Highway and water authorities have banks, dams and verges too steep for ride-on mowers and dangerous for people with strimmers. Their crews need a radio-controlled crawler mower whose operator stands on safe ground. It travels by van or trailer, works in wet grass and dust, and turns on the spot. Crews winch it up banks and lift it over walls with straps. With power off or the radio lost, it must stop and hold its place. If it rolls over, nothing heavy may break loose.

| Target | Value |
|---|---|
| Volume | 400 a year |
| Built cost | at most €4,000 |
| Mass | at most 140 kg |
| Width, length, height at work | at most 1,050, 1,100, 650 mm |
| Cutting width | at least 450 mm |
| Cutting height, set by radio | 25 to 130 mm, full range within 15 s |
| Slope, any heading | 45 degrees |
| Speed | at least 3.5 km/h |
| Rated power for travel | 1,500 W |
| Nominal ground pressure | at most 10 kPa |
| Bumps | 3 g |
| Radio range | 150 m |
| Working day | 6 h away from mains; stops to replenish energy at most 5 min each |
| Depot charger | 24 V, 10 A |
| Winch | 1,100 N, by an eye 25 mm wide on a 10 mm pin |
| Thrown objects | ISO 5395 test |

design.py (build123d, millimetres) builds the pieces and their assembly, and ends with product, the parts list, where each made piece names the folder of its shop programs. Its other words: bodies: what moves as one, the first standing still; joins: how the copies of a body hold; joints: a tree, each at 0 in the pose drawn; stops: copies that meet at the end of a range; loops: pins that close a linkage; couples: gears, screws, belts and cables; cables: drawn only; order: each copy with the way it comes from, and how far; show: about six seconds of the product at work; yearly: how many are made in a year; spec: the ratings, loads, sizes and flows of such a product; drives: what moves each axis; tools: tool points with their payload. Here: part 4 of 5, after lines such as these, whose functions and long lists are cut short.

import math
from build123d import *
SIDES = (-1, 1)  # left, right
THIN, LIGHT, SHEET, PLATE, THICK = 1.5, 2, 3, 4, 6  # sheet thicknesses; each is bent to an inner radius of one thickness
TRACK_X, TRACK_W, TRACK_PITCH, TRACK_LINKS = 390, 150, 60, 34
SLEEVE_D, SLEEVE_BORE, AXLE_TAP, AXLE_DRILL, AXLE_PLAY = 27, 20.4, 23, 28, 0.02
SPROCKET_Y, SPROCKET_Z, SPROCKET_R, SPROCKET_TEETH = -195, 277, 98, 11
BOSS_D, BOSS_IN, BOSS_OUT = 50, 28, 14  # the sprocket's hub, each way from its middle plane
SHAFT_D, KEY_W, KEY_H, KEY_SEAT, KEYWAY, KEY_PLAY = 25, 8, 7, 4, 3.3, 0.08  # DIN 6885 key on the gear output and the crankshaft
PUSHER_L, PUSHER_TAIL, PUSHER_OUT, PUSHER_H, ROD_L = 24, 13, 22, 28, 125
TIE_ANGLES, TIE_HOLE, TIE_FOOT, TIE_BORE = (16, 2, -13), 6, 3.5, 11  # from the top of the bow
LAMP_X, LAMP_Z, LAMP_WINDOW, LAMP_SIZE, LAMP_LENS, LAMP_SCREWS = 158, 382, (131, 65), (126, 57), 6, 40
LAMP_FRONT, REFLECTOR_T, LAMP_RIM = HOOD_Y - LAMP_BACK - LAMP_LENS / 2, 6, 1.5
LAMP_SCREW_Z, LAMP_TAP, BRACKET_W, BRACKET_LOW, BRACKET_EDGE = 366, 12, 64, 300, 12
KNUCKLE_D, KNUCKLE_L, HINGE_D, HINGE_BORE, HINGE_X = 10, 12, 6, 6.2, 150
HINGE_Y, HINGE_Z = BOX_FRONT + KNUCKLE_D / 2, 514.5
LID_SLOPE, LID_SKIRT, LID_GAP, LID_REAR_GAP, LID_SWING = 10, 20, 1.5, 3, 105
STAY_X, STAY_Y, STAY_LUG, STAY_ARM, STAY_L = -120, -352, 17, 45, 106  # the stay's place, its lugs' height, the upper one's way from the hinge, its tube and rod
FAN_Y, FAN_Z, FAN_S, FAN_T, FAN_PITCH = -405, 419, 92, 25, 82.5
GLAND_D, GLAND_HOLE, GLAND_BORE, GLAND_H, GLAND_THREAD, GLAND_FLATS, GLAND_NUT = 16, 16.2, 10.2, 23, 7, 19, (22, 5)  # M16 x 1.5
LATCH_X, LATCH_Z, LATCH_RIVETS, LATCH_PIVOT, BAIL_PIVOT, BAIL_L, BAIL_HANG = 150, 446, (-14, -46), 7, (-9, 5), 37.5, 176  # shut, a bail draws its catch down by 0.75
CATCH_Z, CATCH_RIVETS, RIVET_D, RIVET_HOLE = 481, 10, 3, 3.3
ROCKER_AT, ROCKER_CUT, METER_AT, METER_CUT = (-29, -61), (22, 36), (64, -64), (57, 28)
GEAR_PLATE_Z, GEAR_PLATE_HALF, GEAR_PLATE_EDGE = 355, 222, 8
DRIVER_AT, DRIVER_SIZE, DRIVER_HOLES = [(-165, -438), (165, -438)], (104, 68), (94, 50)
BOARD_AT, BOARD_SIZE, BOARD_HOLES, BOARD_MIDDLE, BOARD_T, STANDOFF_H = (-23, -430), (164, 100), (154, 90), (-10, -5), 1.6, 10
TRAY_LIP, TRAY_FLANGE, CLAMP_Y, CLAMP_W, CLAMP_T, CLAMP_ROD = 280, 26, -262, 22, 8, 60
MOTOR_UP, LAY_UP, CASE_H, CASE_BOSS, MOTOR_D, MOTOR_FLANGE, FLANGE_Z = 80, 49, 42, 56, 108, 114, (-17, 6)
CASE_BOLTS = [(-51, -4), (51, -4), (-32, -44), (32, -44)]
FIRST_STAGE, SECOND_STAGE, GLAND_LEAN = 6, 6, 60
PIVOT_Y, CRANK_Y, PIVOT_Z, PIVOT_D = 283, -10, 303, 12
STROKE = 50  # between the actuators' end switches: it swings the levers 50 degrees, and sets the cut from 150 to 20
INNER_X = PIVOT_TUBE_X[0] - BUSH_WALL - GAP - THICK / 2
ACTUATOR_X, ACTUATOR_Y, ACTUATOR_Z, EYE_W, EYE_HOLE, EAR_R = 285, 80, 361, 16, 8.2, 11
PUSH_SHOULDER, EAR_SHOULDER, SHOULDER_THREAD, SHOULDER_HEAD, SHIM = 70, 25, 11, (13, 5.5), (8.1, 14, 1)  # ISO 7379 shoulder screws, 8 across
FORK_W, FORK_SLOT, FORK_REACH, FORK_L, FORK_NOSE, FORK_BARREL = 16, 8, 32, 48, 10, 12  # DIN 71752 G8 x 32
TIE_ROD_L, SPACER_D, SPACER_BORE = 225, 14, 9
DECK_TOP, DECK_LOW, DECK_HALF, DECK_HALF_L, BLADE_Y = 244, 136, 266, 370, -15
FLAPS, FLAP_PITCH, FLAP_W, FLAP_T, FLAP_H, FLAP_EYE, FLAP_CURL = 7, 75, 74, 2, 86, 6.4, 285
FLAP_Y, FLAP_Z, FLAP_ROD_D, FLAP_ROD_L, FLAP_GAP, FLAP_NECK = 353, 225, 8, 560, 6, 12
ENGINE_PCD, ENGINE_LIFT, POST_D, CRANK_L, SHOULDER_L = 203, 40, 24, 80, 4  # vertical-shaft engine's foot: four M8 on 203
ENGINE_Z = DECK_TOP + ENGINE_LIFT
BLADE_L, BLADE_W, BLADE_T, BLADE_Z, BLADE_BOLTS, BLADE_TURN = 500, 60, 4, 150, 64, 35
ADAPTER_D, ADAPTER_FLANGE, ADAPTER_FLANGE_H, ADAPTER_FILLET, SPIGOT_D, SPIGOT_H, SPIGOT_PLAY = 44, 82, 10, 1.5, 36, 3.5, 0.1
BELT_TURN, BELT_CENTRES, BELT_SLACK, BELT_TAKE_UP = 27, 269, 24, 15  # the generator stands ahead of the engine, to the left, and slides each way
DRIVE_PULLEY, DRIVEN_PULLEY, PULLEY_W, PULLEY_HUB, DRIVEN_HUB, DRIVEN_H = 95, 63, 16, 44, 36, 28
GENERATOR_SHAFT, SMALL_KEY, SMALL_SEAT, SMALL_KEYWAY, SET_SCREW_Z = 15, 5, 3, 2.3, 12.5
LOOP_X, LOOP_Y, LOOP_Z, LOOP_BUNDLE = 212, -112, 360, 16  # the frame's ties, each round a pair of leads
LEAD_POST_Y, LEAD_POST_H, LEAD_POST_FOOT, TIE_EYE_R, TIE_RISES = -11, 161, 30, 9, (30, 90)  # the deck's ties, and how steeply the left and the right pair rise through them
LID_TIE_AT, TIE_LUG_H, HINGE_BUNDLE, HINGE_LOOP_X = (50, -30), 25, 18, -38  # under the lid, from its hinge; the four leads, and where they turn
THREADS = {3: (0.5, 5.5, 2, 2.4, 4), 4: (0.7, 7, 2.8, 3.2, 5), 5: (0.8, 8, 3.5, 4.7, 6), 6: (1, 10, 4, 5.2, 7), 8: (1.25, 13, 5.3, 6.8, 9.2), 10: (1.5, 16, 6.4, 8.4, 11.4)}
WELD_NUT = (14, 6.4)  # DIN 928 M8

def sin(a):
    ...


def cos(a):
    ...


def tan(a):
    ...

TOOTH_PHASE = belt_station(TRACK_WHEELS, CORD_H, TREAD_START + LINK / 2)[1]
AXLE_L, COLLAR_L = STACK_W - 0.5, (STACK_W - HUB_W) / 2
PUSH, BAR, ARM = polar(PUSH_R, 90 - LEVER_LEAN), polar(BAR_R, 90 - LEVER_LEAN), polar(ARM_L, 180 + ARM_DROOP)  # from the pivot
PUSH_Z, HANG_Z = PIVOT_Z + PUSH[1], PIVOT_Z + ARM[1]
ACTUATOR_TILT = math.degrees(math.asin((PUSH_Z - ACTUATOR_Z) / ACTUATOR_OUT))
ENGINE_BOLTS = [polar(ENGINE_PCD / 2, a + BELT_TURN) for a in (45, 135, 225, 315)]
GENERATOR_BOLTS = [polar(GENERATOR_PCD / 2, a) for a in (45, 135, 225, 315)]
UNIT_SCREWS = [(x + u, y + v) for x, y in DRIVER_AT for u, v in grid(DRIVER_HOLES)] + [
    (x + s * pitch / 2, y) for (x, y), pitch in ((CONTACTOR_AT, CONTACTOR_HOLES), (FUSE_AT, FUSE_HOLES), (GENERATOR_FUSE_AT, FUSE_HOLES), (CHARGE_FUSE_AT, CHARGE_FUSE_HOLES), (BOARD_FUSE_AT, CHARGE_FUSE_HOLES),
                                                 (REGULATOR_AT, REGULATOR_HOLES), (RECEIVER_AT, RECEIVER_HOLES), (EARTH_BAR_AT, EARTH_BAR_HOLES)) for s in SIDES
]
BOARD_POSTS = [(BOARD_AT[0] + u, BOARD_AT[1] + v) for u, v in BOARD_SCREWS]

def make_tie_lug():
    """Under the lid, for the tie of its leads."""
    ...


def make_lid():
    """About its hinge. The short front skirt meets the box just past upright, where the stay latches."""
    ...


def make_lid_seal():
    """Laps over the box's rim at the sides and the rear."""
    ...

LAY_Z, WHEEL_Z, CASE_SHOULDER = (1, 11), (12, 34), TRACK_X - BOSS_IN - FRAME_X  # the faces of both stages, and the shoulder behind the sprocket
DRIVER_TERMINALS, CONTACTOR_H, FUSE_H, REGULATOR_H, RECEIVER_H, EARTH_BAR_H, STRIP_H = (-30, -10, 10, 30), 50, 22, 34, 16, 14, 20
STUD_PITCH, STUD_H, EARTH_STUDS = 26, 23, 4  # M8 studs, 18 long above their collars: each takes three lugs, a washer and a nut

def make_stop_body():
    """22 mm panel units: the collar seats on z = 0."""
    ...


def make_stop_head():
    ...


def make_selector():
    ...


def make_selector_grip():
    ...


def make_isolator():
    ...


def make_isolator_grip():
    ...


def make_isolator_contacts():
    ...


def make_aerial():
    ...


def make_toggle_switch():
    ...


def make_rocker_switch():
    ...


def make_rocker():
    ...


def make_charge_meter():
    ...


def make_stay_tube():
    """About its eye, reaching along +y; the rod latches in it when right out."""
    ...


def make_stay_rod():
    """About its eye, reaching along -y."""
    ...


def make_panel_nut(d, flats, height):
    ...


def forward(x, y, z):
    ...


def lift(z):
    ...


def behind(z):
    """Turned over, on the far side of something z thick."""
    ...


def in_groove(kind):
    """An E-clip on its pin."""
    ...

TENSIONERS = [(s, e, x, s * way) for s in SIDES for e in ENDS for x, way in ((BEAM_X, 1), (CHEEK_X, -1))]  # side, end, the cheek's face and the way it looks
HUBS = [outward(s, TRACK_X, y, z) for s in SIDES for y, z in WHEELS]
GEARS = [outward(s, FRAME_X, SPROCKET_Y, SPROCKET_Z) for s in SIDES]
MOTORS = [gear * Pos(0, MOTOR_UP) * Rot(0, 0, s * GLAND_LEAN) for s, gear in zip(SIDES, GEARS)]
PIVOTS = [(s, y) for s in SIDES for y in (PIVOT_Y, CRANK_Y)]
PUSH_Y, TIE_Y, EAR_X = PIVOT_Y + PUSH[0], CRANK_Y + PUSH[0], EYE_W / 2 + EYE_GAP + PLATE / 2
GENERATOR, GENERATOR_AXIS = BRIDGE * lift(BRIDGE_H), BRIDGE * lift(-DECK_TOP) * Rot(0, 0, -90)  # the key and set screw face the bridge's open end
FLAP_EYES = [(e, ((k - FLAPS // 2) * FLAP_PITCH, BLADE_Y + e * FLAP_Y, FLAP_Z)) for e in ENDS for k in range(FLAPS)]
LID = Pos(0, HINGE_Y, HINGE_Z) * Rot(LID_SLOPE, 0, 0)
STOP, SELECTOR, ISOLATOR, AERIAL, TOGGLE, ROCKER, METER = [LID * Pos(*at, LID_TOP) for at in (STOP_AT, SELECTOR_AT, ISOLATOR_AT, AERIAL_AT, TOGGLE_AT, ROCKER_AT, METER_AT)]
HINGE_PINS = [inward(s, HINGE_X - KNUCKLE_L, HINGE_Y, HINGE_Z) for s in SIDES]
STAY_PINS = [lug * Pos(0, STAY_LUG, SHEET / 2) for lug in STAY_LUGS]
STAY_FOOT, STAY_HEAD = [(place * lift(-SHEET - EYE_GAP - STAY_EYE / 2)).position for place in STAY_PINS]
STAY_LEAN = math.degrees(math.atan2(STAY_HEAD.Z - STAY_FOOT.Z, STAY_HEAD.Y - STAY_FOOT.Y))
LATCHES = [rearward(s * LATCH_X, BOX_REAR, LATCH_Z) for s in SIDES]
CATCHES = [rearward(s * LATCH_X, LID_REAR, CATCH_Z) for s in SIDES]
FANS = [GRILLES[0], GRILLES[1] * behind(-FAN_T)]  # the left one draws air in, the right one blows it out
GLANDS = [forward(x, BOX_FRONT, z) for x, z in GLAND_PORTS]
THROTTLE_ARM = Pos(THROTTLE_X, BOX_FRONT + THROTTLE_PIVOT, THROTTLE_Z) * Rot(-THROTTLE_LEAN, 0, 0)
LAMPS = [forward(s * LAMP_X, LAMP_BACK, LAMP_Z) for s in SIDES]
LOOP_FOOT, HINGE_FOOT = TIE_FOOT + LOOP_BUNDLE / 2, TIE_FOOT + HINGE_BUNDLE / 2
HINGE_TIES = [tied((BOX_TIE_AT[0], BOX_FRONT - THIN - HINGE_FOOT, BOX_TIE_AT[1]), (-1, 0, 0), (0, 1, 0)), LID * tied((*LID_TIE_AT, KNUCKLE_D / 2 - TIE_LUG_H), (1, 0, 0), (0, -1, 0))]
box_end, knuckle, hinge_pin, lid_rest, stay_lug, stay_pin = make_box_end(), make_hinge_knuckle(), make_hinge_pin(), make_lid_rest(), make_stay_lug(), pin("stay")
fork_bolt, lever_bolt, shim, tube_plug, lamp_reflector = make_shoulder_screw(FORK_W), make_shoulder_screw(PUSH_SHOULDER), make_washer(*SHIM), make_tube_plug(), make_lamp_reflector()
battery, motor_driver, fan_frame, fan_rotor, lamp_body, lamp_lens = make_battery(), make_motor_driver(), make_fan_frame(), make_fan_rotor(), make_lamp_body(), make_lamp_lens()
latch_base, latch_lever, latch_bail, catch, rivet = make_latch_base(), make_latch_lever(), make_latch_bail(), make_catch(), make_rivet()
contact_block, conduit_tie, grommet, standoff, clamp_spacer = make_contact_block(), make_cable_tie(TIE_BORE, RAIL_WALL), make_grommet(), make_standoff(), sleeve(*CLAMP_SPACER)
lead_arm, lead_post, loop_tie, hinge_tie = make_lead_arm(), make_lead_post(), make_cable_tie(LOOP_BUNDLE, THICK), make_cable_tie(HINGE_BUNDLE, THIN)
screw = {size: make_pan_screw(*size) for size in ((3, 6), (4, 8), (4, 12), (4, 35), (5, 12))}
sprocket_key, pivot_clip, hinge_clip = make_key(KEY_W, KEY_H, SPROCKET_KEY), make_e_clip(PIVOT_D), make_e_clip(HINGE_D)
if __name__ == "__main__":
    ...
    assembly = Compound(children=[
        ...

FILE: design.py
        *[place * lift(HINGE_FOOT) * hinge_tie for place in HINGE_TIES],  # Hinge tie
        *[place * lamp_body for place in LAMPS],  # Lamp
        *[place * lift(LAMP_FRONT - REFLECTOR_T) * lamp_reflector for place in LAMPS],  # Lamp reflector
        *[place * lift(LAMP_FRONT) * lamp_lens for place in LAMPS],  # Lamp lens
        *[place * Pos(k * LAMP_SCREWS / 2, LAMP_SCREW_Z - LAMP_Z) * behind(SHEET) * screw[5, 12] for place in LAMPS for k in SIDES],  # Lamp screw

        LID * make_lid(),  # Lid-1
        LID * forward(LID_TIE_AT[0], LID_TIE_AT[1] - HINGE_FOOT - THIN / 2, KNUCKLE_D / 2) * Rot(0, 0, 180) * make_tie_lug(),  # Tie lug-1
        LID * lift(KNUCKLE_D / 2) * make_lid_seal(),  # Lid seal-1
        *[place * hinge_pin for place in HINGE_PINS],  # Hinge pin
        *[place * in_groove("hinge") * Rot(0, 0, 90) * hinge_clip for place in HINGE_PINS],  # Hinge clip
        Pos(STAY_FOOT) * Rot(STAY_LEAN, 0, 0) * make_stay_tube(),  # Lid stay-1
        Pos(STAY_HEAD) * Rot(STAY_LEAN, 0, 0) * make_stay_rod(),  # Lid stay rod-1
        *[place * stay_pin for place in STAY_PINS],  # Stay pin
        *[place * in_groove("stay") * hinge_clip for place in STAY_PINS],  # Stay clip
        *[place * latch_base for place in LATCHES],  # Latch base
        *[place * latch_lever for place in LATCHES],  # Latch lever
        *[place * Pos(0, *BAIL_PIVOT) * Rot(BAIL_HANG, 0, 0) * latch_bail for place in LATCHES],  # Latch bail
        *[place * Pos(0, up, 1) * rivet for place in LATCHES for up in LATCH_RIVETS],  # Latch rivet
        *[place * catch for place in CATCHES],  # Catch
        *[place * Pos(k * CATCH_RIVETS / 2, 0, 1) * rivet for place in CATCHES for k in SIDES],  # Catch rivet
        STOP * make_stop_body(),  # Stop button collar-1
        STOP * make_stop_head(),  # Stop button-1
        SELECTOR * make_selector(),  # Start switch-1
        SELECTOR * make_selector_grip(),  # Start switch grip-1
        *[place * contact_block for place in (STOP, SELECTOR)],  # Contact block
        ISOLATOR * make_isolator(),  # Isolator head-1
        ISOLATOR * make_isolator_grip(),  # Isolator grip-1
        ISOLATOR * make_isolator_contacts(),  # Isolator-1
        AERIAL * make_aerial(),  # Aerial-1
        AERIAL * behind(THIN) * make_panel_nut(12, 15, 3),  # Aerial nut-1
        TOGGLE * make_toggle_switch(),  # Lamp switch-1
        TOGGLE * make_panel_nut(6, 9, 2),  # Lamp switch nut-1
        ROCKER * make_rocker_switch(),  # Power switch-1
        ROCKER * make_rocker(),  # Power switch rocker-1
        METER * make_charge_meter(),  # Charge meter-1
    ])


# ---------------------------------------------------------------- Product

YELLOW, BLACK, ZINC = "#d9ab35 paint", "black paint", "zinc steel"
S235, S355, DC01, C45, FREE_CUTTING, IRON = "mild steel S235", "structural steel S355", "steel DC01", "steel C45", "free-cutting steel 11SMnPb30", "cast iron"
GEAR_MOTOR = "24 V 750 W 3600 rpm brushless gear motor with 36:1 case-hardened spur gearbox, Hall sensors and spring-applied brake"
ENGINE_UNIT = "vertical-shaft single-cylinder four-stroke petrol engine 224 cc, 4.4 kW, with 24 V starter motor and 1.2 L tank"
GENERATOR_UNIT = "permanent-magnet generator 28 V 1500 W at 4200 rpm"
ACTUATOR_UNIT = "electric linear actuator 24 V 3 A, 2500 N, 4 mm/s, stroke 50, 168 pin to pin, 8 mm eyes, self-locking, with end switches"
FAN_UNIT, LAMP_UNIT = "axial fan 92 x 92 x 25 with brushless motor, 24 V 3 W", "LED work lamp 126 x 57, 24 V 18 W"
LATCH_UNIT, THROTTLE_UNIT = "toggle latch 60 x 23, wire bail, stainless steel, 500 N", "throttle control with friction lever and Bowden cable"
STOP_UNIT, START_UNIT = "emergency stop button 22 mm, 40 mm head, twist release", "selector switch head 22 mm, off - run - start"
ISOLATOR_UNIT, ROCKER_UNIT = "rotary head for battery isolator, 22 mm", "lit rocker switch 22 x 36, 24 V 16 A"
BEARING_UNIT, STAY_UNIT = "sealed ball bearing 6204-2RS, 20 x 47 x 14", "telescopic lid stay 120 to 191, 6 mm eyes, latches when right out, with release button"
NAMES = ("left", "right")
RIGHT, AHEAD, ABOVE, LEFT, ASTERN, BELOW = [1, 0, 0], [0, 1, 0], [0, 0, 1], [-1, 0, 0], [0, -1, 0], [0, 0, -1]


def made(name, material, finish, **more):
    return {name: {"folder": name.lower().replace(" ", "_"), "material": material, "finish": finish, **more}}


def unit(bought, material, finish, grams, threads=(), **more):
    return {"bought": bought, "material": material, "finish": finish, "grams": grams, **({"threads": list(threads)} if threads else {}), **more}


def thread(d, start, end, male=False, pitch=None):
    return {"male": male, "d": d, "pitch": pitch or THREADS[d][0], "from": list(start), "to": list(end)}


def tapped(d, places, z, depth):
    return [thread(d, (*at, z), (*at, z + depth)) for at in places]


def shoulder_screw(length):
    return unit(f"socket shoulder screw 8 x {length} with M6 thread, ISO 7379, 12.9, zinc flake coated to ISO 10683", "steel", ZINC, round(7 + 0.4 * length), [thread(6, (0, 0, -length), (0, 0, -length - SHOULDER_THREAD), male=True)])


def copies(name, *numbers):
    """Copies by their numbers; one number n gives the first n."""
    return [f"{name}-{k}" for k in (numbers if len(numbers) > 1 else range(1, numbers[0] + 1))]


def of(k, *names):
    return [f"{name}-{k}" for name in names]


def at(place, *point):
    return [round(v, 3) for v in (place * Pos(*point)).position]


def put(what, way, travel):
    return {"put": [what] if isinstance(what, str) else what, "from": way, "travel": travel}


def led_in(what, *path):
    return {"put": [what] if isinstance(what, str) else what, "path": list(path)}


def hinge(name, on, moves, place, axis=RIGHT, **more):
    return {"name": name, "type": "hinge", "on": on, "moves": moves, "at": list(place), "axis": axis, **more}


PIECES = {}
for name in ("Right side plate", "Left side plate"):
    PIECES |= made(name, S355, YELLOW)
for name in ("Rear member", "Inner cheek", "Gusset", "Tension lug", "Actuator lug", "Pivot tube", "Front post", "Rear post", "Rail", "Front tube", "Hitch lug", "Lamp bracket", "Battery tray", "Hinge knuckle",
             "Member cap", "Upright", "Front stringer", "Rear stringer", "Lid rest", "Stay lug", "Lead arm"):
    PIECES |= made(name, S235, YELLOW)
for name in ("Hood", "Box shell", "Box end", "Lid", "Tie lug"):
    PIECES |= made(name, DC01, YELLOW)
for name in ("Tension plate", "Outer lever", "Inner lever", "Rear crank"):
    PIECES |= made(name, S355, BLACK)
for name in ("Cross bar", "Pivot boss", "Deck", "Deck lug", "Lead post", "Cross rib", "Engine rib", "Flap", "Generator bridge", "Belt guard", "Battery clamp"):
    PIECES |= made(name, S235, BLACK)
for name in ("Idler", "Middle wheel"):
    PIECES |= made(name, IRON, BLACK)
for name in ("Bearing spacer", "Wheel collar", "Flap tube"):
    PIECES |= made(name, S235, ZINC)
for name in ("Actuator spacer", "Engine post", "Hinge pin"):
    PIECES |= made(name, FREE_CUTTING, ZINC)
for name in ("Lever pin", "Crank pin", "Deck pin"):
    PIECES |= made(name, C45, ZINC)
PIECES |= made("Sprocket", "ductile iron", BLACK) | made("Blade", "wear steel 450 HB", BLACK) | made("Lid seal", "foam", "black foam") | made("Control board", "FR4", "green plastic")
PIECES |= made("Gear plate", S235, YELLOW, threads=tapped(4, UNIT_SCREWS, 0, -SHEET) + tapped(3, BOARD_POSTS, 0, -SHEET))
PIECES |= made("Axle", C45, ZINC, threads=[thread(10, (0, 0, s * AXLE_L / 2), (0, 0, s * (AXLE_L / 2 - AXLE_TAP))) for s in SIDES])
PIECES |= made("Blade adapter", C45, ZINC, threads=tapped(8, [(0, s * BLADE_BOLTS / 2) for s in SIDES], 0, ADAPTER_FLANGE_H))
PIECES |= made("Engine pulley", FREE_CUTTING, ZINC, threads=[thread(5, (0, PULLEY_HUB / 2, SET_SCREW_Z), (0, SHAFT_D / 2, SET_SCREW_Z))])
PIECES |= made("Generator pulley", FREE_CUTTING, ZINC, threads=[thread(5, (DRIVEN_HUB / 2, 0, SET_SCREW_Z), (GENERATOR_SHAFT / 2 + SMALL_KEYWAY, 0, SET_SCREW_Z))])
for standard, names in {
    f"ROD M10x{ROD_L}": ("Tension rod",), f"ROD M8x{TIE_ROD_L}": ("Tie rod",), f"ROD M8x{FLAP_ROD_L}": ("Flap rod",), f"ROD M6x{CLAMP_ROD}": ("Clamp rod",),
    "ISO4017 M10x25": ("Axle bolt", "Sprocket bolt"), "ISO4017 M10x30": ("Idler bolt",), "ISO4017 M10x70": ("Centre bolt",), "ISO4017 M8x16": ("Blade bolt", "Bridge bolt", "Guard bolt"), "ISO4017 M8x20": ("Gear case bolt",),
    "ISO4017 M8x30": ("Deck bolt",), "ISO4017 M8x60": ("Engine bolt",), "ISO4017 M6x16": ("Generator bolt",), "ISO4026 M5x8": ("Set screw",), "ISO7045 M3x6": ("Board screw",), "ISO7045 M4x8": ("Unit screw",), "ISO7045 M4x12": ("Wall screw",),
    "ISO7045 M4x35": ("Fan screw",), "ISO7045 M5x12": ("Lamp screw",), "ISO4032 M10": ("Tension nut", "Tension lock nut"), "ISO4032 M8": ("Tie rod nut",), "ISO10511 M4": ("Fan nut", "Wall nut"), "ISO7040 M6": ("Clamp nut", "Fork nut", "Lever nut", "Actuator nut"),
    "ISO7040 M8": ("Flap rod nut", "Deck nut"), "ISO7089 M10": ("Idler washer",), "ISO7089 M8": ("Bridge washer", "Guard washer", "Engine washer"), "DIN6799 10": ("Lever clip", "Crank clip"),
    "DIN6799 4": ("Hinge clip", "Stay clip"), "RIVET 3x2.5": ("Latch rivet", "Catch rivet"),
}.items():
    PIECES |= {name: {"bought": standard} for name in names}
for name in ("Tension rod", "Tension nut", "Tension lock nut", "Idler bolt", "Axle bolt", "Sprocket bolt", "Flap rod", "Flap rod nut"):
    PIECES[name]["finish"] = "blackened steel"
SHAFT_END = CASE_SHOULDER + BOSS_IN + BOSS_OUT - 1
PANEL_THREAD = lambda depth, male: [thread(22, (0, 0, 0 if male else -THIN), (0, 0, -depth), male, 1.5)]
PIECES |= {
    "Track": unit("rubber track 150 x 60 x 34 with steel cords and a steel core bar in each pitch", "rubber", "#2b2b2d rubber", 8500),
    "Bearing outer ring": unit(BEARING_UNIT, "steel", "steel", 70),
    "Bearing inner ring": unit(BEARING_UNIT, "steel", "steel", 36),
    "Gear case": unit(GEAR_MOTOR, "aluminium", "aluminium", 1250, tapped(8, CASE_BOLTS, 0, 20)),
    "Output shaft": unit(GEAR_MOTOR, "steel", "steel", 1300, tapped(10, [(0, 0)], SHAFT_END, -24)),
    "Output bearing": unit(GEAR_MOTOR, "steel", "steel", 200),
    "Output seal": unit(GEAR_MOTOR, "rubber NBR", "black rubber", 6),
    "Pilot bearing": unit(GEAR_MOTOR, "steel", "steel", 106),
    "Layshaft": unit(GEAR_MOTOR, "steel", "steel", 215),
    "Motor housing": unit(GEAR_MOTOR, "aluminium", BLACK, 400),
    "Motor stator": unit(GEAR_MOTOR, "steel", "copper", 2100),
    "Motor rotor": unit(GEAR_MOTOR, "steel", "steel", 1150),
    "Motor brake": unit(GEAR_MOTOR, "steel", BLACK, 490),
    "Sprocket key": unit("parallel key DIN6885 A 8 x 7 x 32, steel C45", "steel", "steel", 13),
    "Crankshaft key": unit("parallel key DIN6885 A 8 x 7 x 50, steel C45", "steel", "steel", 21),
    "Generator key": unit("parallel key DIN6885 A 5 x 5 x 25, steel C45", "steel", "steel", 5),
    "Axle washer": unit("large or penny washer ISO7093 M10, 30 x 2.5, zinc steel", "steel", ZINC, 12),
    "Blade washer": unit("shaft end washer 10.5 x 45 x 4", "steel", ZINC, 47),
    "Wheel shim": unit("steel shim 10.5 x 28 x 1", "steel", ZINC, 4),
    **{name: unit("square weld nut M8, DIN 928, unplated", "steel", BLACK, 7, tapped(8, [(0, 0)], 0, WELD_NUT[1])) for name in ("Bridge nut", "Guard nut")},
    "Sprocket washer": unit("shaft end washer 10.5 x 36 x 4", "steel", "blackened steel", 29),
    "Pivot bush": unit("flanged composite bush 12 x 14 x 12, flange 20", "steel", "bronze", 5),
    "Deck bush": unit("oil-impregnated sintered bronze bush 12 x 16 x 8, ISO 2795", "bronze", "bronze", 5),
    "Fork": unit("fork joint DIN 71752 G8 x 32, M8", "steel", ZINC, 50, [thread(8, (0, FORK_L, 0), (0, FORK_REACH, 0))]),
    "Fork bolt": shoulder_screw(FORK_W),
    "Lever bolt": shoulder_screw(PUSH_SHOULDER),
    "Lever shim": unit("steel shim 8 x 14 x 1, DIN 988", "steel", "steel", 0.8),
    "Actuator bolt": shoulder_screw(EAR_SHOULDER),
    "Tube plug": unit("ribbed plug for round tube 20 x 2", "LDPE", "black plastic", 1.5),
    "Actuator": unit(ACTUATOR_UNIT, "aluminium", "aluminium", 950),
    "Actuator rod": unit(ACTUATOR_UNIT, "stainless steel", "chrome", 150),
    "Crankcase": unit(ENGINE_UNIT, "aluminium", "aluminium", 5400, tapped(8, ENGINE_BOLTS, 0, 22)),
    "Crankshaft": unit(ENGINE_UNIT, "steel", "steel", 4300, tapped(10, [(0, 0)], -CRANK_L, 32)),
    "Engine shroud": unit(ENGINE_UNIT, "PP", "#3a3b3f plastic", 900),
    "Fuel tank": unit(ENGINE_UNIT, "HDPE", "black plastic", 450),
    "Air filter": unit(ENGINE_UNIT, "PP", "black plastic", 350),
    "Carburettor": unit(ENGINE_UNIT, "zinc", ZINC, 450),
    "Silencer": unit(ENGINE_UNIT, "steel", BLACK, 900),
    "Valve cover": unit(ENGINE_UNIT, "steel", ZINC, 150),
    "Starter": unit(ENGINE_UNIT, "steel", BLACK, 1000),
    "Recoil grip": unit(ENGINE_UNIT, "PP", "black plastic", 60),
    "Oil cap": unit(ENGINE_UNIT, "PA6", "#e8923c plastic", 25),
    "Generator": unit(GENERATOR_UNIT, "aluminium", "aluminium", 2700, tapped(6, GENERATOR_BOLTS, 0, 16)),
    "Generator rotor": unit(GENERATOR_UNIT, "steel", "steel", 1500),
    "Belt": unit("cogged raw-edge V-belt XPZ 787, 9.7 x 8", "rubber", "black rubber", 55),
    "Battery": unit("sealed AGM lead-acid battery 12 V 24 Ah, 181 x 77 x 170", "ABS", "black plastic", 6500),
    "Motor driver": unit("brushless motor driver 24 V, 40 A, 70 A peak, with Hall inputs and brake output", "aluminium", "aluminium", 320),
    "Contactor": unit("contactor 150 A, coil 24 V 4 W", "PA6", "black plastic", 260),
    "Main fuse": unit("bolt-down fuse 150 A 32 V in its holder", "PA6", "black plastic", 70),
    "Generator fuse": unit("bolt-down fuse 70 A 32 V in its holder", "PA6", "black plastic", 70),
    "Board fuse": unit("blade fuse 20 A 32 V in a screw-down holder", "PA6", "black plastic", 15),
    "Earth bar": unit("bus bar 250 A with four M8 studs on an insulating base", "PA6", "black plastic", 130),
    "Charge fuse": unit("blade fuse 15 A 32 V in a screw-down holder", "PA6", "black plastic", 15),
    "Clamp pad": unit("self-adhesive EPDM foam strip 20 x 6, 340 long", "foam", "black foam", 5),
    "Clamp spacer": unit("steel spacer tube 6.4 x 12 x 30", "steel", ZINC, 19),
    "Terminal boot": unit("rubber boot for a battery pole", "rubber", "black rubber", 2),
    "Cable gland": unit("nylon cable gland with dome nut and sealing ring, M16 x 1.5, grips 4.5 to 10 mm", "PA6", "black plastic", 6.4, [thread(GLAND_D, (0, 0, 0), (0, 0, -GLAND_THREAD), True, 1.5)]),
    "Gland nut": unit("nylon locknut M16 x 1.5, 22 across flats", "PA6", "black plastic", 1.3, [thread(GLAND_D, (0, 0, 0), (0, 0, GLAND_NUT[1]), pitch=1.5)]),
    "Charge regulator": unit("rectifier and charge regulator 28 V 60 A", "aluminium", "aluminium", 300),
    "Receiver": unit("radio receiver 2.4 GHz, 10 channels, i-BUS serial output at 115200 baud, not inverted, 5 V, with fail-safe", "ABS", "black plastic", 20),
    "Standoff": unit("brass hexagon board spacer M3, 10 high, with a 6 mm stud", "brass", "brass", 2, [thread(3, (0, 0, -0.75), (0, 0, -6), male=True), *tapped(3, [(0, 0)], STANDOFF_H, -6)]),
    "Fan": unit(FAN_UNIT, "PBT", "black plastic", 60),
    "Fan rotor": unit(FAN_UNIT, "PBT", "light grey plastic", 40),
    "Charge socket": unit("charging socket 24 V 10 A with sprung cap", "PA6", "black plastic", 25),
    "Throttle housing": unit(THROTTLE_UNIT, "PA6", "black plastic", 40),
    "Throttle lever": unit(THROTTLE_UNIT, "steel", "chrome", 45),
    "Throttle knob": unit(THROTTLE_UNIT, "PP", "black plastic", 30),
    "Grommet": unit("push-in rubber cable bush with conical lip, slit, for a 20 mm hole in 1.5 mm sheet, bore 13", "rubber", "black rubber", 2),
    "Conduit tie": unit("push-mount cable tie for a 6 mm hole, nylon", "PA6", "black plastic", 1.2),
    "Loop tie": unit("push-mount cable tie for a 6 mm hole in 6 mm plate, heat- and UV-stabilised nylon", "PA6", "black plastic", 1.5),
    "Hinge tie": unit("push-mount cable tie with sealing foot for a 6 mm hole, nylon", "PA6", "black plastic", 1.4),
    "Lamp": unit(LAMP_UNIT, "aluminium", "grey paint", 190, tapped(5, [(k * LAMP_SCREWS / 2, LAMP_SCREW_Z - LAMP_Z) for k in SIDES], 0, LAMP_TAP)),
    "Lamp reflector": unit(LAMP_UNIT, "PC", "white plastic", 25),
    "Lamp lens": unit(LAMP_UNIT, "PC", "clear", 40),
    "Latch base": unit(LATCH_UNIT, "stainless steel", "stainless steel", 8),
    "Latch lever": unit(LATCH_UNIT, "stainless steel", "stainless steel", 10),
    "Latch bail": unit(LATCH_UNIT, "stainless steel", "stainless steel", 4),
    "Catch": unit("catch plate for toggle latch, stainless steel", "stainless steel", "stainless steel", 3),
    "Lid stay": unit(STAY_UNIT, "steel", ZINC, 45),
    "Lid stay rod": unit(STAY_UNIT, "steel", ZINC, 25),
    "Stay pin": unit("clevis pin 6 x 13, grooved for an E-clip", "steel", ZINC, 4),
    "Stop button collar": unit(STOP_UNIT, "PA6", "yellow plastic", 15, PANEL_THREAD(14, True)),
    "Stop button": unit(STOP_UNIT, "PA6", "#e8923c plastic", 15),
    "Start switch": unit(START_UNIT, "zinc", "chrome", 25, PANEL_THREAD(14, True)),
    "Start switch grip": unit(START_UNIT, "PA6", "black plastic", 5),
    "Contact block": unit("two-pole contact block 24 V 10 A with M22 fixing ring", "PA6", "grey plastic", 30, PANEL_THREAD(15, False)),
    "Isolator head": unit(ISOLATOR_UNIT, "PA6", "black plastic", 30, PANEL_THREAD(12, True)),
    "Isolator grip": unit(ISOLATOR_UNIT, "PA6", "black plastic", 10),
    "Isolator": unit("battery isolator 24 V 150 A", "PA6", "black plastic", 110, PANEL_THREAD(13, False)),
    "Aerial": unit("puck aerial 2.4 GHz, M12 stud", "ABS", "black plastic", 45, [thread(12, (0, 0, 0), (0, 0, -12), True, 1)]),
    "Aerial nut": unit("panel nut M12 x 1", "brass", "nickel", 2, [thread(12, (0, 0, 0), (0, 0, 3), pitch=1)]),
    "Lamp switch": unit("miniature toggle switch 24 V 3 A, M6 bush", "steel", "chrome", 5, [thread(6, (0, 0, -THIN), (0, 0, 8), True, 0.75)]),
    "Lamp switch nut": unit("panel nut M6 x 0.75", "brass", "nickel", 0.7, [thread(6, (0, 0, 0), (0, 0, 2), pitch=0.75)]),
    "Power switch": unit(ROCKER_UNIT, "PA6", "light grey plastic", 14),
    "Power switch rocker": unit(ROCKER_UNIT, "PC", "#e08a1e plastic", 3),
    "Charge meter": unit("snap-in battery meter 24 V with display, 57 x 28", "ABS", "light grey plastic", 25),
}

PLATES = ("Left side plate-1", "Right side plate-1")
WHEEL_COPIES = ["Idler-1", "Middle wheel-1", "Idler-2", "Idler-3", "Middle wheel-2", "Idler-4"]
WHEEL_NAMES = [f"{side} {which}" for side in NAMES for which in ("front idler", "middle wheel", "rear idler")]
ENGINE_PARTS = of(1, "Crankcase", "Engine shroud", "Fuel tank", "Air filter", "Carburettor", "Silencer", "Valve cover", "Starter", "Recoil grip", "Oil cap")
FRAME_WELDS = [("Battery tray-1", "Rear member-1"), ("Box shell-1", "Rear member-1"), ("Gear plate-1", "Box shell-1"), ("Stay lug-1", "Gear plate-1"), ("Hood-1", "Front tube-1")]
DECK_WELDS = [*copies("Deck lug", 4), *copies("Lead post", 2), *copies("Cross rib", 3), *copies("Engine rib", 2), *copies("Bridge nut", 4), *copies("Guard nut", 2)]
BODIES = {
    "frame": [*PLATES],
    # The pins and shoulder screws of the lift turn freely; each is listed with one of the bodies that it joins
    "lever": ["Cross bar-1", *[copy for k in (1, 2) for copy in of(k, "Outer lever", "Inner lever", "Lever pin", "Lever clip", "Lever bolt", "Lever shim", "Lever nut", "Tube plug")], *copies("Actuator spacer", 4),
              *[copy for k in (1, 3) for copy in of(k, "Pivot boss", "Deck pin", "Deck bolt", "Deck nut")]],
    "deck": [*of(1, "Deck", "Generator bridge", "Generator", "Belt", "Belt guard"), *DECK_WELDS, *ENGINE_PARTS, *[copy for k in (1, 2) for copy in of(k, "Flap rod", "Flap tube", "Guard washer", "Guard bolt")],
             *[copy for k in range(1, 5) for copy in of(k, "Deck bush", "Flap rod nut", "Engine post", "Engine washer", "Engine bolt", "Bridge washer", "Bridge bolt", "Generator bolt")], *copies("Loop tie", 3, 4)],
    "blade": [*of(1, "Crankshaft", "Crankshaft key", "Engine pulley", "Blade adapter", "Blade", "Blade washer", "Centre bolt"), *copies("Blade bolt", 2), "Set screw-2"],
    "generator": of(1, "Generator rotor", "Generator key", "Generator pulley", "Set screw"),
    "lid": [*of(1, "Lid", "Lid seal", "Stop button collar", "Start switch", "Start switch grip", "Isolator head", "Isolator grip", "Isolator", "Aerial", "Aerial nut", "Lamp switch", "Lamp switch nut", "Power switch", "Power switch rocker", "Charge meter"),
            *copies("Hinge knuckle", 3, 4), *copies("Contact block", 2), *copies("Catch", 2), *copies("Catch rivet", 4), *of(2, "Stay lug", "Stay pin", "Stay clip", "Hinge tie"), "Tie lug-1"],
    "stay": ["Lid stay-1"],
    "stay rod": ["Lid stay rod-1"],
    "stop button": ["Stop button-1"],
    "throttle": of(1, "Throttle lever", "Throttle knob"),
}
JOINS = [["Lid seal-1", "Lid-1", "glue"], ["Clamp pad-1", "Battery clamp-1", "glue"], ["Power switch-1", "Lid-1", "snap"], ["Charge meter-1", "Lid-1", "snap"], ["Stay lug-2", "Lid-1", "weld"]]
JOINS += [["Tie lug-1", "Lid-1", "weld"], ["Hinge tie-1", "Box shell-1", "snap"], ["Hinge tie-2", "Tie lug-1", "snap"]]
JOINTS = [
    hinge("lever", "frame", "lever", (0, PIVOT_Y, PIVOT_Z)),
    hinge("deck", "lever", "deck", (0, PIVOT_Y + ARM[0], HANG_Z)),  # its weight keeps the bushes at the top of its slots; the float is no joint of its own
    hinge("blade", "deck", "blade", (0, BLADE_Y, ENGINE_Z), BELOW),
    hinge("generator", "deck", "generator", at(GENERATOR, 0, 0, 0), BELOW),
    hinge("lid", "frame", "lid", (0, HINGE_Y, HINGE_Z), LEFT, range=[0, LID_SWING], holds_by=["Lid stay-1", "Lid stay rod-1"]),
    hinge("stay", "frame", "stay", at(Pos(STAY_FOOT), 0, 0, 0)),
    {"name": "stay rod", "type": "slide", "on": "stay", "moves": "stay rod", "at": at(Pos(STAY_HEAD), 0, 0, 0), "axis": [0, cos(STAY_LEAN), sin(STAY_LEAN)]},
    hinge("throttle", "frame", "throttle", at(THROTTLE_ARM, 0, 0, 0), LEFT, range=[0, 30], holds_by=["Throttle housing-1", "Throttle lever-1"]),
    {"name": "stop button", "type": "slide", "on": "lid", "moves": "stop button", "at": at(STOP, 0, 0, 0), "axis": [0, sin(LID_SLOPE), -cos(LID_SLOPE)], "range": [0, 5], "holds_by": ["Stop button collar-1", "Stop button-1"]},
]
STOPS = [{"joint": "lid", "at": 0, "between": ["Lid-1", "Lid rest-2"]}, {"joint": "lid", "at": LID_SWING, "between": ["Lid-1", "Box shell-1"]}]
LOOPS = [{"between": ["stay rod", "lid"], "at": at(Pos(STAY_HEAD), 0, 0, 0), "axis": RIGHT}]
COUPLES = [{"follows": "generator", "drive": "blade", "between": ["Generator pulley-1", "Engine pulley-1"], "belt": "Belt-1"}]
DRIVES = [{"joint": "blade", "by": ["Crankcase-1", "Crankshaft-1"], "rated": 14, "peak": 15, "speed": 2800 * 6}]

for k, (s, side, plate) in enumerate(zip(SIDES, NAMES, PLATES), 1):
    pair = (2 * k - 1, 2 * k)
    FRAME_WELDS += [(copy, plate) for copy in ["Rear member-1", *of(k, "Inner cheek", "Front post", "Rear post", "Front stringer", "Rear stringer", "Lead arm"), *copies("Gusset", *pair), *copies("Actuator lug", *pair), *copies("Pivot tube", *pair)]]
    front, middle, rear = copies("Upright", 3 * k - 2, 3 * k - 1, 3 * k)
    FRAME_WELDS += [(copy, plate) for copy in (front, middle, rear)] + [(rear, "Rear member-1"), (f"Front stringer-{k}", front), (f"Front stringer-{k}", middle), (f"Rear stringer-{k}", middle), (f"Rear stringer-{k}", rear)]
    FRAME_WELDS += [(f"Tension lug-{n}", plate if n % 2 else f"Inner cheek-{k}") for n in range(4 * k - 3, 4 * k + 1)]
    FRAME_WELDS += [(f"{a}-{k}", f"{b}-{k}") for a, b in (("Rail", "Front post"), ("Rail", "Rear post"))]
    FRAME_WELDS += [(f"{a}-{k}", f"{b}-1") for a, b in (("Front post", "Front tube"), ("Front post", "Hood"), ("Rail", "Hood"), ("Hitch lug", "Front tube"), ("Lamp bracket", "Front tube"), ("Box end", "Box shell"), ("Hinge knuckle", "Box shell"),
                                                       ("Lid rest", "Box shell"), ("Member cap", "Rear member"), ("Rear post", "Rear member"))]
    JOINS += [[f"Outer lever-{k}", "Cross bar-1", "weld"], [f"Inner lever-{k}", "Cross bar-1", "weld"], [f"Hinge knuckle-{k + 2}", "Lid-1", "weld"]]
    JOINS += [[boss, arm, "weld"] for boss, arm in zip(copies("Pivot boss", *pair), of(k, "Inner lever", "Rear crank"))]
    JOINS += [[f"Conduit tie-{n}", f"Rail-{k}", "snap"] for n in range(3 * k - 2, 3 * k + 1)] + [[f"Tube plug-{k}", "Cross bar-1", "press"], [f"Grommet-{k}", f"Box end-{k}", "snap"]]
    JOINS += [[f"Loop tie-{k}", f"Lead arm-{k}", "snap"], [f"Loop tie-{k + 2}", f"Lead post-{k}", "snap"]]
    JOINS += [[boot, f"Battery-{k}", "press"] for boot in copies("Terminal boot", *pair)]
    BODIES |= {
        f"{side} sprocket": of(k, "Output shaft", "Sprocket key", "Sprocket", "Sprocket washer", "Sprocket bolt"), f"{side} layshaft": of(k, "Layshaft"), f"{side} rotor": of(k, "Motor rotor"),
        f"{side} crank": of(k, "Rear crank", "Crank pin", "Crank clip") + of(2 * k, "Pivot boss", "Deck pin", "Deck bolt", "Deck nut"),
        f"{side} tie": [*of(k, "Tie rod", "Fork bolt", "Fork nut"), *copies("Fork", *pair), *copies("Tie rod nut", *pair)],
        f"{side} actuator": of(k, "Actuator"), f"{side} actuator rod": of(k, "Actuator rod"), f"{side} fan": of(k, "Fan rotor"), f"{side} latch": of(k, "Latch lever"), f"{side} bail": of(k, "Latch bail"),
    }
    JOINTS += [
        hinge(f"{side} track", "frame", f"{side} sprocket", (s * TRACK_X, SPROCKET_Y, SPROCKET_Z), LEFT),
        hinge(f"{side} layshaft", "frame", f"{side} layshaft", at(GEARS[k - 1], 0, LAY_UP, LAY_Z[1]), LEFT),
        hinge(f"{side} rotor", "frame", f"{side} rotor", at(MOTORS[k - 1], 0, 0, FLANGE_Z[0]), LEFT),
        hinge(f"{side} crank", "frame", f"{side} crank", (s * INNER_X, CRANK_Y, PIVOT_Z)),
        hinge(f"{side} tie", "lever", f"{side} tie", (s * INNER_X, PUSH_Y, PUSH_Z)),
        hinge(f"{side} actuator", "frame", f"{side} actuator", (s * ACTUATOR_X, ACTUATOR_Y, ACTUATOR_Z)),
        {"name": f"{side} lift", "type": "slide", "on": f"{side} actuator", "moves": f"{side} actuator rod", "at": [s * ACTUATOR_X, PUSH_Y, PUSH_Z], "axis": [0, cos(ACTUATOR_TILT), sin(ACTUATOR_TILT)], "range": [-STROKE, 0]},
        hinge(f"{side} fan", "frame", f"{side} fan", at(FANS[k - 1], 0, 0, FAN_T / 2), LEFT),
        hinge(f"{side} latch", "frame", f"{side} latch", at(LATCHES[k - 1], 0, 0, LATCH_PIVOT), LEFT, range=[0, 100], holds_by="hand"),
        hinge(f"{side} bail", f"{side} latch", f"{side} bail", at(LATCHES[k - 1], 0, *BAIL_PIVOT), LEFT, slack=True),
    ]
    LOOPS += [
        {"between": [f"{side} actuator rod", "lever"], "at": [s * ACTUATOR_X, PUSH_Y, PUSH_Z], "axis": RIGHT},
        {"between": [f"{side} tie", f"{side} crank"], "at": [s * INNER_X, TIE_Y, PUSH_Z], "axis": RIGHT},
        {"between": [f"{side} crank", "deck"], "at": [s * INNER_X, CRANK_Y + ARM[0], HANG_Z], "axis": RIGHT},
    ]
    COUPLES += [
        {"follows": f"{side} layshaft", "drive": f"{side} track", "ratio": -SECOND_STAGE, "between": of(k, "Layshaft", "Output shaft"), "unit": True},
        {"follows": f"{side} rotor", "drive": f"{side} layshaft", "ratio": -FIRST_STAGE, "between": of(k, "Motor rotor", "Layshaft"), "unit": True},
    ]
    DRIVES += [
        {"joint": f"{side} track", "by": of(k, "Motor stator", "Motor rotor"), "rated": 67, "peak": 120, "speed": 600, "brake": True},
        {"joint": f"{side} lift", "by": of(k, "Actuator", "Actuator rod"), "rated": 2500, "peak": 2500, "speed": 4, "brake": True},
        {"joint": f"{side} fan", "by": of(k, "Fan", "Fan rotor"), "rated": 0.005, "peak": 0.01, "speed": 2800 * 6},
    ]

for k, (copy, name, hub) in enumerate(zip(WHEEL_COPIES, WHEEL_NAMES, HUBS)):
    rings = copies("Bearing outer ring", 2 * k + 1, 2 * k + 2)
    BODIES[name] = [copy, *rings]
    JOINS += [[ring, copy, "press"] for ring in rings]
    JOINTS.append(hinge(name, "frame", name, at(hub, 0, 0, 0), LEFT))  # an idler's axle also slides in its slots, set with spanners
    COUPLES.append({"follows": name, "drive": f"{NAMES[k // 3]} track", "between": [copy, f"Sprocket-{k // 3 + 1}"], "belt": f"Track-{k // 3 + 1}"})
for k, (e, eye) in enumerate(FLAP_EYES, 1):
    BODIES[f"flap {k}"] = [f"Flap-{k}"]
    JOINTS.append(hinge(f"flap {k}", "deck", f"flap {k}", eye, slack=True))
JOINS += [[a, b, "weld"] for a, b in FRAME_WELDS] + [[copy, "Deck-1", "weld"] for copy in DECK_WELDS] + [[f"Engine rib-{k}", f"Cross rib-{n}", "weld"] for k in (1, 2) for n in (2, 3)]
JOINS += [[f"Tension rod-{k}", f"Tension plate-{k}", "weld"] for k in range(1, 9)] + [[f"Pivot bush-{k}", f"Pivot tube-{(k + 1) // 2}", "press"] for k in range(1, 9)]
LOCKED = [(f"{name}-{each * k + n + 1}", f"{part}-{k + 1}") for name, part, parts, each in (
    ("Centre bolt", "Crankshaft", 1, 1), ("Blade bolt", "Blade adapter", 1, 2), ("Engine bolt", "Crankcase", 1, 4), ("Generator bolt", "Generator", 1, 4), ("Set screw", "Generator pulley", 1, 1),
    ("Gear case bolt", "Gear case", 2, 4), ("Sprocket bolt", "Output shaft", 2, 1), ("Lamp screw", "Lamp", 2, 2), ("Unit screw", "Gear plate", 1, len(UNIT_SCREWS)), ("Standoff", "Gear plate", 1, len(BOARD_POSTS)), ("Board screw", "Standoff", len(BOARD_POSTS), 1),
) for k in range(parts) for n in range(each)]
LOCKED += [(f"{name}-{2 * k + n}", f"Axle-{axle}") for name, axles in (("Idler bolt", (1, 3, 4, 6)), ("Axle bolt", (2, 5))) for k, axle in enumerate(axles) for n in (1, 2)]
LOCKED += [("Set screw-2", "Engine pulley-1")] + [(f"{name} bolt-{k + 1}", f"{name} nut-{k + 1}") for name, count in (("Bridge", 4), ("Guard", 2)) for k in range(count)]


def both_sides(names, travel, each=1, way=1):
    """The same pieces put on from the left and from the right; way -1 puts them on from the middle."""
    return [put([f"{name}-{each * k + n + 1}" for n in range(each)], [way * s, 0, 0], travel) for name in names for k, s in enumerate(SIDES)]


def wheel_steps(k):
    """A wheel with its bearings and axle, lifted into the beam."""
    out, back = [SIDES[k // 3], 0, 0], [-SIDES[k // 3], 0, 0]
    steps = [{"put": [WHEEL_COPIES[k]]}, put(of(2 * k + 1, "Bearing outer ring", "Bearing inner ring"), out, 20), put(f"Bearing spacer-{k + 1}", back, 45), put(of(2 * k + 2, "Bearing outer ring", "Bearing inner ring"), back, 20),
             put(f"Axle-{k + 1}", out, 70), put(f"Wheel collar-{2 * k + 1}", out, 15), put(f"Wheel collar-{2 * k + 2}", back, 15)]
    return [{"group": WHEEL_NAMES[k], "steps": steps}, put(f"@{WHEEL_NAMES[k]}", BELOW, 130), put(copies("Wheel shim", 2 * k + 1, 2 * k + 2), BELOW, 55)]


def tensioner_steps(k):
    _, e, _, way = TENSIONERS[k - 1]
    steps = [{"put": [f"Tension plate-{k}"]}, put(f"Tension rod-{k}", [0, -e, 0], 10), put(f"Tension nut-{k}", [0, -e, 0], 80)]
    return [{"group": f"tensioner {k}", "steps": steps}, put(f"@tensioner {k}", [0, e, 0], 210), put(f"Idler washer-{k}", [way, 0, 0], 25), put(f"Idler bolt-{k}", [way, 0, 0], 35), put(f"Tension lock nut-{k}", [0, -e, 0], 65)]


def crank_steps(k):
    """A rear crank with its boss, put on from the middle."""
    back = [-SIDES[k - 1], 0, 0]
    return [{"group": f"crank {k}", "steps": [{"put": [f"Rear crank-{k}"]}, put(f"Pivot boss-{2 * k}", back, 15)]}, put(f"@crank {k}", back, 15)]


def lift_steps(k):
    """One side's tie rod and actuator."""
    out, back = [SIDES[k - 1], 0, 0], [-SIDES[k - 1], 0, 0]
    tie = [{"put": [f"Tie rod-{k}"]}, *[put(f"{name}-{2 * k - 1 + n}", way, 30) for name in ("Tie rod nut", "Fork") for n, way in enumerate((AHEAD, ASTERN))]]
    return [led_in(of(k, "Actuator", "Actuator rod"), [0, 0, 31], [0, -45, 0], [80 * out[0], 0, 0]), put(f"Actuator bolt-{k}", back, 45), put(f"Actuator nut-{k}", out, 20),
            {"group": f"tie {k}", "steps": tie}, led_in(f"@tie {k}", [0, 0, 22], [0, -45, 0], [80 * back[0], 0, 0], [0, 0, -400]), put(f"Fork bolt-{k}", out, 70), put(f"Fork nut-{k}", back, 16),
            led_in(copies("Actuator spacer", 2 * k - 1, 2 * k), [0, 0, 22], [0, -45, 0], [0, 0, 40]), put(f"Lever bolt-{k}", out, 85), put(f"Lever shim-{k}", back, 16), put(f"Lever nut-{k}", back, 16), put(f"Tube plug-{k}", out, 15)]


def hanger_steps(k):
    """One corner of the deck, bolted to its arm; the parts come down beside the engine."""
    s, y = PIVOTS[k - 1]
    away = [[0, (CRANK_Y + 30 if y == PIVOT_Y else (LOOP_Y + LEAD_POST_Y) / 2) - y - ARM[0], 0], [0, 0, 400]]
    pin = [{"put": [f"Deck pin-{k}"]}, put(f"Deck bush-{k}", [s, 0, 0], 12)]
    return [{"group": f"hanger {k}", "steps": pin}, led_in(f"@hanger {k}", [-24 * s, 0, 0], *away), led_in(f"Deck bolt-{k}", [-32 * s, 0, 0], *away),
            led_in(f"Deck nut-{k}", [14 * s, 0, 0], [0, 0, -24], [-14 * s, 0, 0], away[0], [-32 * s, 0, 0], away[1])]


def flap_steps(k):
    """A row of flaps, slid onto its tube and lifted in between the deck's walls."""
    row = [put(f"Flap-{FLAPS * (k - 1) + n + 1}", RIGHT, FLAP_PITCH * (FLAPS - n) + 5) for n in range(FLAPS)]
    return [{"group": f"flap row {k}", "steps": [{"put": [f"Flap tube-{k}"]}, *row]}, put(f"@flap row {k}", BELOW, 100)]


FRAME_STEPS = [
    {"put": ["Rear member-1"]}, *both_sides(["Member cap"], 10), put("Left side plate-1", AHEAD, 45), put("Right side plate-1", AHEAD, 45),
    put(copies("Upright", 6), BELOW, 190), *both_sides(["Front stringer", "Rear stringer"], 45, way=-1), put(copies("Inner cheek", 2), BELOW, 75), put(copies("Gusset", 4), ABOVE, 20),
    *[put(f"Tension lug-{k}", [way, 0, 0], 15) for k, (_, _, _, way) in enumerate(TENSIONERS, 1)], *both_sides(["Pivot tube"], 55, 2), put(copies("Actuator lug", 4) + copies("Lead arm", 2), ABOVE, 20),
    put(copies("Rear post", 2), ABOVE, 20), put(copies("Front post", 2), AHEAD, 20), put("Front tube-1", AHEAD, 40), put(copies("Hitch lug", 2), BELOW, 20), put(copies("Lamp bracket", 2), ASTERN, 20),
    put(copies("Rail", 2), ABOVE, 60), put("Hood-1", AHEAD, 240), put("Battery tray-1", AHEAD, 20), put("Box shell-1", ASTERN, 60), put("Gear plate-1", ABOVE, 180),
    put("Stay lug-1", ABOVE, 170), put(copies("Lid rest", 2), ABOVE, 40), *both_sides(["Box end"], 15), put(copies("Hinge knuckle", 2), AHEAD, 15),
]
TO_ENGINE = [sin(BELT_TURN), -cos(BELT_TURN), 0]
DECK_STEPS = [
    {"put": ["Deck-1"]}, put(copies("Bridge nut", 4) + copies("Guard nut", 2), BELOW, 15), put(copies("Cross rib", 3), BELOW, 110), put(copies("Engine rib", 2), BELOW, 50), put(copies("Deck lug", 4) + copies("Lead post", 2), ABOVE, 20),
    *flap_steps(1), *flap_steps(2), put(copies("Flap rod", 2), RIGHT, FLAP_ROD_L), *both_sides(["Flap rod nut"], 16, 2), put(copies("Engine post", 4), ABOVE, 20),
    {"group": "engine", "steps": [{"put": [*ENGINE_PARTS, "Crankshaft-1"]}, put("Crankshaft key-1", [cos(BLADE_TURN), sin(BLADE_TURN), 0], 15), put("Engine pulley-1", BELOW, 85), put("Set screw-2", at(Rot(0, 0, BLADE_TURN), *AHEAD), 12)]},
    {"group": "generator", "steps": [{"put": ["Generator bridge-1"]}, put(of(1, "Generator", "Generator rotor"), ABOVE, 45), put(copies("Generator bolt", 4), BELOW, 50), put("Generator key-1", TO_ENGINE, 15),
                                     put("Generator pulley-1", BELOW, 45), put("Set screw-1", TO_ENGINE, 12)]},
    put("Belt guard-1", ABOVE, 45), put(copies("Guard washer", 2), ABOVE, 45), put(copies("Guard bolt", 2), ABOVE, 45),
    put("@generator", ABOVE, 50), put(copies("Bridge washer", 4), ABOVE, 50), put(copies("Bridge bolt", 4), ABOVE, 50),
    put("@engine", ABOVE, 200), put(copies("Engine washer", 4), BELOW, 50), put(copies("Engine bolt", 4), BELOW, 65),
    {"put": ["Belt-1"], "in_place": "wound"},  # endless: laid through the guard and over the generator's pulley beforehand, hooked over the engine's with the bridge slid in, then tensioned
    put("Blade adapter-1", BELOW, 120), put("Blade-1", BELOW, 25), put(copies("Blade bolt", 2), BELOW, 20), put("Blade washer-1", BELOW, 15), put("Centre bolt-1", BELOW, 85),
]
OFF_LID, UNDER_LID = [0, -sin(LID_SLOPE), cos(LID_SLOPE)], [0, sin(LID_SLOPE), -cos(LID_SLOPE)]
LID_STEPS = [
    {"put": ["Lid-1"]}, put([*copies("Hinge knuckle", 3, 4), "Stay lug-2", "Tie lug-1"], UNDER_LID, 25), put("Lid seal-1", UNDER_LID, 25), put(copies("Catch", 2), ASTERN, 10), put(copies("Catch rivet", 4), ASTERN, 10),
    put(of(1, "Stop button collar", "Stop button"), OFF_LID, 20), put(of(1, "Start switch", "Start switch grip"), OFF_LID, 20), put(of(1, "Isolator head", "Isolator grip"), OFF_LID, 20),
    put(of(1, "Aerial", "Charge meter"), OFF_LID, 25),
    put([*copies("Contact block", 2), *of(1, "Isolator", "Aerial nut", "Lamp switch")], UNDER_LID, 25), put("Lamp switch nut-1", OFF_LID, 25), put("Hinge tie-2", at(Rot(LID_SLOPE, 0, 0), *AHEAD), 10),
]
GEAR_MOTOR_PARTS = ("Gear case", "Output shaft", "Output bearing", "Output seal", "Pilot bearing", "Layshaft", "Motor housing", "Motor stator", "Motor rotor", "Motor brake")
ORDER = [
    *FRAME_STEPS,
    *[put(of(k, "Lamp", "Lamp reflector", "Lamp lens"), AHEAD, 35) for k in (1, 2)], put(copies("Lamp screw", 4), ASTERN, 15),
    put(copies("Pivot bush", 2, 4), LEFT, 180), put(copies("Pivot bush", 6, 8), RIGHT, 180), led_in(copies("Pivot bush", 1, 3), [20, 0, 0], [0, 0, -300]), led_in(copies("Pivot bush", 5, 7), [-20, 0, 0], [0, 0, -300]),
    {"group": "lever", "steps": [{"put": ["Cross bar-1"]}, *both_sides(["Inner lever", "Outer lever"], 70), put("Pivot boss-1", RIGHT, 15), put("Pivot boss-3", LEFT, 15)]},
    led_in("@lever", [0, -180, 0], [0, 0, 95], [760, 0, 0]), *both_sides(["Lever pin"], 84), put("Lever clip-1", AHEAD, 20), put("Lever clip-2", ASTERN, 20),
    *[put(of(k, *GEAR_MOTOR_PARTS), [s, 0, 0], 200) for k, s in enumerate(SIDES, 1)], *[led_in(copies("Gear case bolt", *range(4 * k + 1, 4 * k + 5)), [-50 * s, 0, 0], [0, 0, -300]) for k, s in enumerate(SIDES)],
    *crank_steps(1), *crank_steps(2), *both_sides(["Crank pin"], 80), put("Crank clip-1", AHEAD, 20), put("Crank clip-2", ASTERN, 20),
    *[step for k in range(6) for step in wheel_steps(k)],
    *[put(copies(name, *numbers), way, 30) for name in ("Axle washer", "Axle bolt") for numbers, way in (((1, 4), LEFT), ((2, 3), RIGHT))],
    *[step for k in range(1, 9) for step in tensioner_steps(k)],
    *[put(f"Sprocket key-{k}", [0, cos(TOOTH_PHASE), sin(TOOTH_PHASE)], 15) for k in (1, 2)], *both_sides(["Sprocket", "Sprocket washer", "Sprocket bolt"], 50),
    *lift_steps(1), *lift_steps(2),
    *[led_in(copy, [0, 0, 100], [0, 15, 0], [0, 0, 250]) for copy in copies("Battery", 2)], put(copies("Clamp spacer", 2), ABOVE, 40),
    {"group": "clamp", "steps": [{"put": ["Battery clamp-1"]}, put("Clamp pad-1", BELOW, 10)]}, put("@clamp", ABOVE, 20), put(copies("Clamp rod", 2), ABOVE, CLAMP_ROD), put(copies("Clamp nut", 3, 4), BELOW, 14), put(copies("Clamp nut", 2), ABOVE, 14),
    *both_sides(["Terminal boot"], 10, 2),
    {"group": "deck", "steps": DECK_STEPS}, led_in("@deck", [0, 0, -40], [0, 55, -75], [0, 0, -450]), *[step for k in range(1, 5) for step in hanger_steps(k)],
    {"put": copies("Track", 2), "in_place": "wound"},  # endless: pulled on from the side with the idlers slid 35 inward, then tensioned
    put(copies("Cable gland", len(GLANDS)), AHEAD, 12), put(copies("Gland nut", len(GLANDS)), ASTERN, 10), *both_sides(["Grommet"], 10),
    *[led_in(f"Conduit tie-{3 * k + n}", [0, -12 * sin(angle), -12 * cos(angle)], [200 * s, 0, 0]) for k, s in enumerate(SIDES) for n, angle in enumerate(TIE_ANGLES, 1)],
    put(copies("Loop tie", 2), ASTERN, 12), put("Loop tie-3", LEFT, 12), put("Loop tie-4", RIGHT, 12),
    *[put(of(k, "Fan", "Fan rotor"), ABOVE, 150) for k in (1, 2)], *both_sides(["Fan screw"], 40, 4), *both_sides(["Fan nut"], 12, 4, -1),
    put("Charge socket-1", ASTERN, 25), put(of(1, "Throttle housing", "Throttle lever", "Throttle knob"), ABOVE, 80),
    put(copies("Wall screw", 2), ASTERN, 15), put(copies("Wall nut", 2), AHEAD, 12), put(copies("Wall screw", 3, 4), AHEAD, 15), put(copies("Wall nut", 3, 4), ASTERN, 12),
    *[put(of(k, "Latch base", "Latch lever", "Latch bail"), ASTERN, 10) for k in (1, 2)], put(copies("Latch rivet", 4), AHEAD, 10),
    put(of(1, "Lid stay", "Lid stay rod"), ABOVE, 150), put("Stay pin-1", RIGHT, 16), put("Stay clip-1", ASTERN, 12),
    led_in(copies("Motor driver", 2), [0, 0, 3], [0, 20, 0], [0, 0, 170]), led_in(of(1, "Main fuse", "Earth bar", "Charge regulator"), [0, 0, 32], [0, -12, 0], [0, 0, 140]),
    put(of(1, "Contactor", "Charge fuse", "Board fuse", "Generator fuse", "Receiver"), ABOVE, 170), put(copies("Unit screw", len(UNIT_SCREWS)), ABOVE, 20),
    put(copies("Standoff", len(BOARD_POSTS)), ABOVE, 20), put("Control board-1", ABOVE, 160), put(copies("Board screw", len(BOARD_POSTS)), ABOVE, 20), put("Hinge tie-1", ASTERN, 10),
    {"group": "lid", "steps": LID_STEPS}, put("@lid", ABOVE, 100),
    led_in("Stay pin-2", [ROCKER_AT[0] - STAY_X + 4, 0, 0], at(Rot(LID_SLOPE, 0, 0), 0, ROCKER_AT[1] + STAY_ARM, 0), at(Rot(LID_SLOPE, 0, 0), 0, 0, 80)),
    led_in("Stay clip-2", at(Rot(LID_SLOPE, 0, 0), 0, 18, 0), [ROCKER_AT[0] - STAY_X + 8, 0, 0], at(Rot(LID_SLOPE, 0, 0), 0, ROCKER_AT[1] + STAY_ARM - 18, 0), at(Rot(LID_SLOPE, 0, 0), 0, 0, 80)),
    put(of(1, "Power switch", "Power switch rocker"), OFF_LID, 25),
    *[led_in(f"Hinge pin-{k}", [-32 * s, 0, 0], [0, 2, -9], [0, 40, 0], [0, 0, 100]) for k, s in enumerate(SIDES, 1)], led_in(copies("Hinge clip", 2), [0, 0, -9], [0, 40, 0], [0, 0, 100]),
]
LOADS = [
    {"joint": "left track", "newton_metres": 120},  # the drive's peak
    {"on": "Sprocket-1", "newtons": 2200, "way": BELOW},  # the track's tension, with that peak
    {"on": "Middle wheel-1", "newtons": 2300, "way": ABOVE},  # half the machine on one wheel, in a bump of 3 g
    {"on": "Crankcase-1", "newtons": 1200, "way": BELOW},  # the deck in the same bump
    {"on": "Hitch lug-1", "newtons": 1100, "way": AHEAD},  # winched up a bank of 45 degrees
    {"on": "Rail-1", "newtons": 765, "way": ABOVE},  # lifted by its rails
]


def cable(d, finish, *way, bend=3.1):
    """A cable through corner points, each rounded to bend diameters, and along the axes among them; a body's name stands before the points that it carries."""
    body, corners = "frame", []
    for item in way:
        if isinstance(item, str):
            body = item
        else:
            corners.append((body, item.position, item.direction) if isinstance(item, Axis) else (body, Vector(*item), None))
    legs = [(b[1] - a[1]).normalized() for a, b in zip(corners, corners[1:])]
    points = []
    for (body, corner, heading), before, after in zip(corners, [None, *legs], [*legs, None]):
        if heading or not (before and after):
            points.append((body, corner, heading or before or after))
        else:
            reach = bend * d * tan(before.get_angle(after) / 2)
            points += [(body, corner - before * reach, before), (body, corner + after * reach, after)]
    return {"d": d, "finish": finish, "through": [[body, [round(v, 2) for v in point], [round(v, 4) for v in leg]] for body, point, leg in points]}


def stud(unit_at, height, s, up=0):
    return (unit_at[0] + s * STUD_PITCH / 2, unit_at[1], GEAR_PLATE_Z + height + STUD_H + up)


def terminal(s, k, z=GEAR_PLATE_Z + STRIP_H):
    """On a driver's strip, from the middle outward: plus, minus, signals, motor."""
    x, y = DRIVER_AT[s > 0]
    return (x + s * DRIVER_TERMINALS[k], y + DRIVER_SIZE[1] / 2 + 7, z)
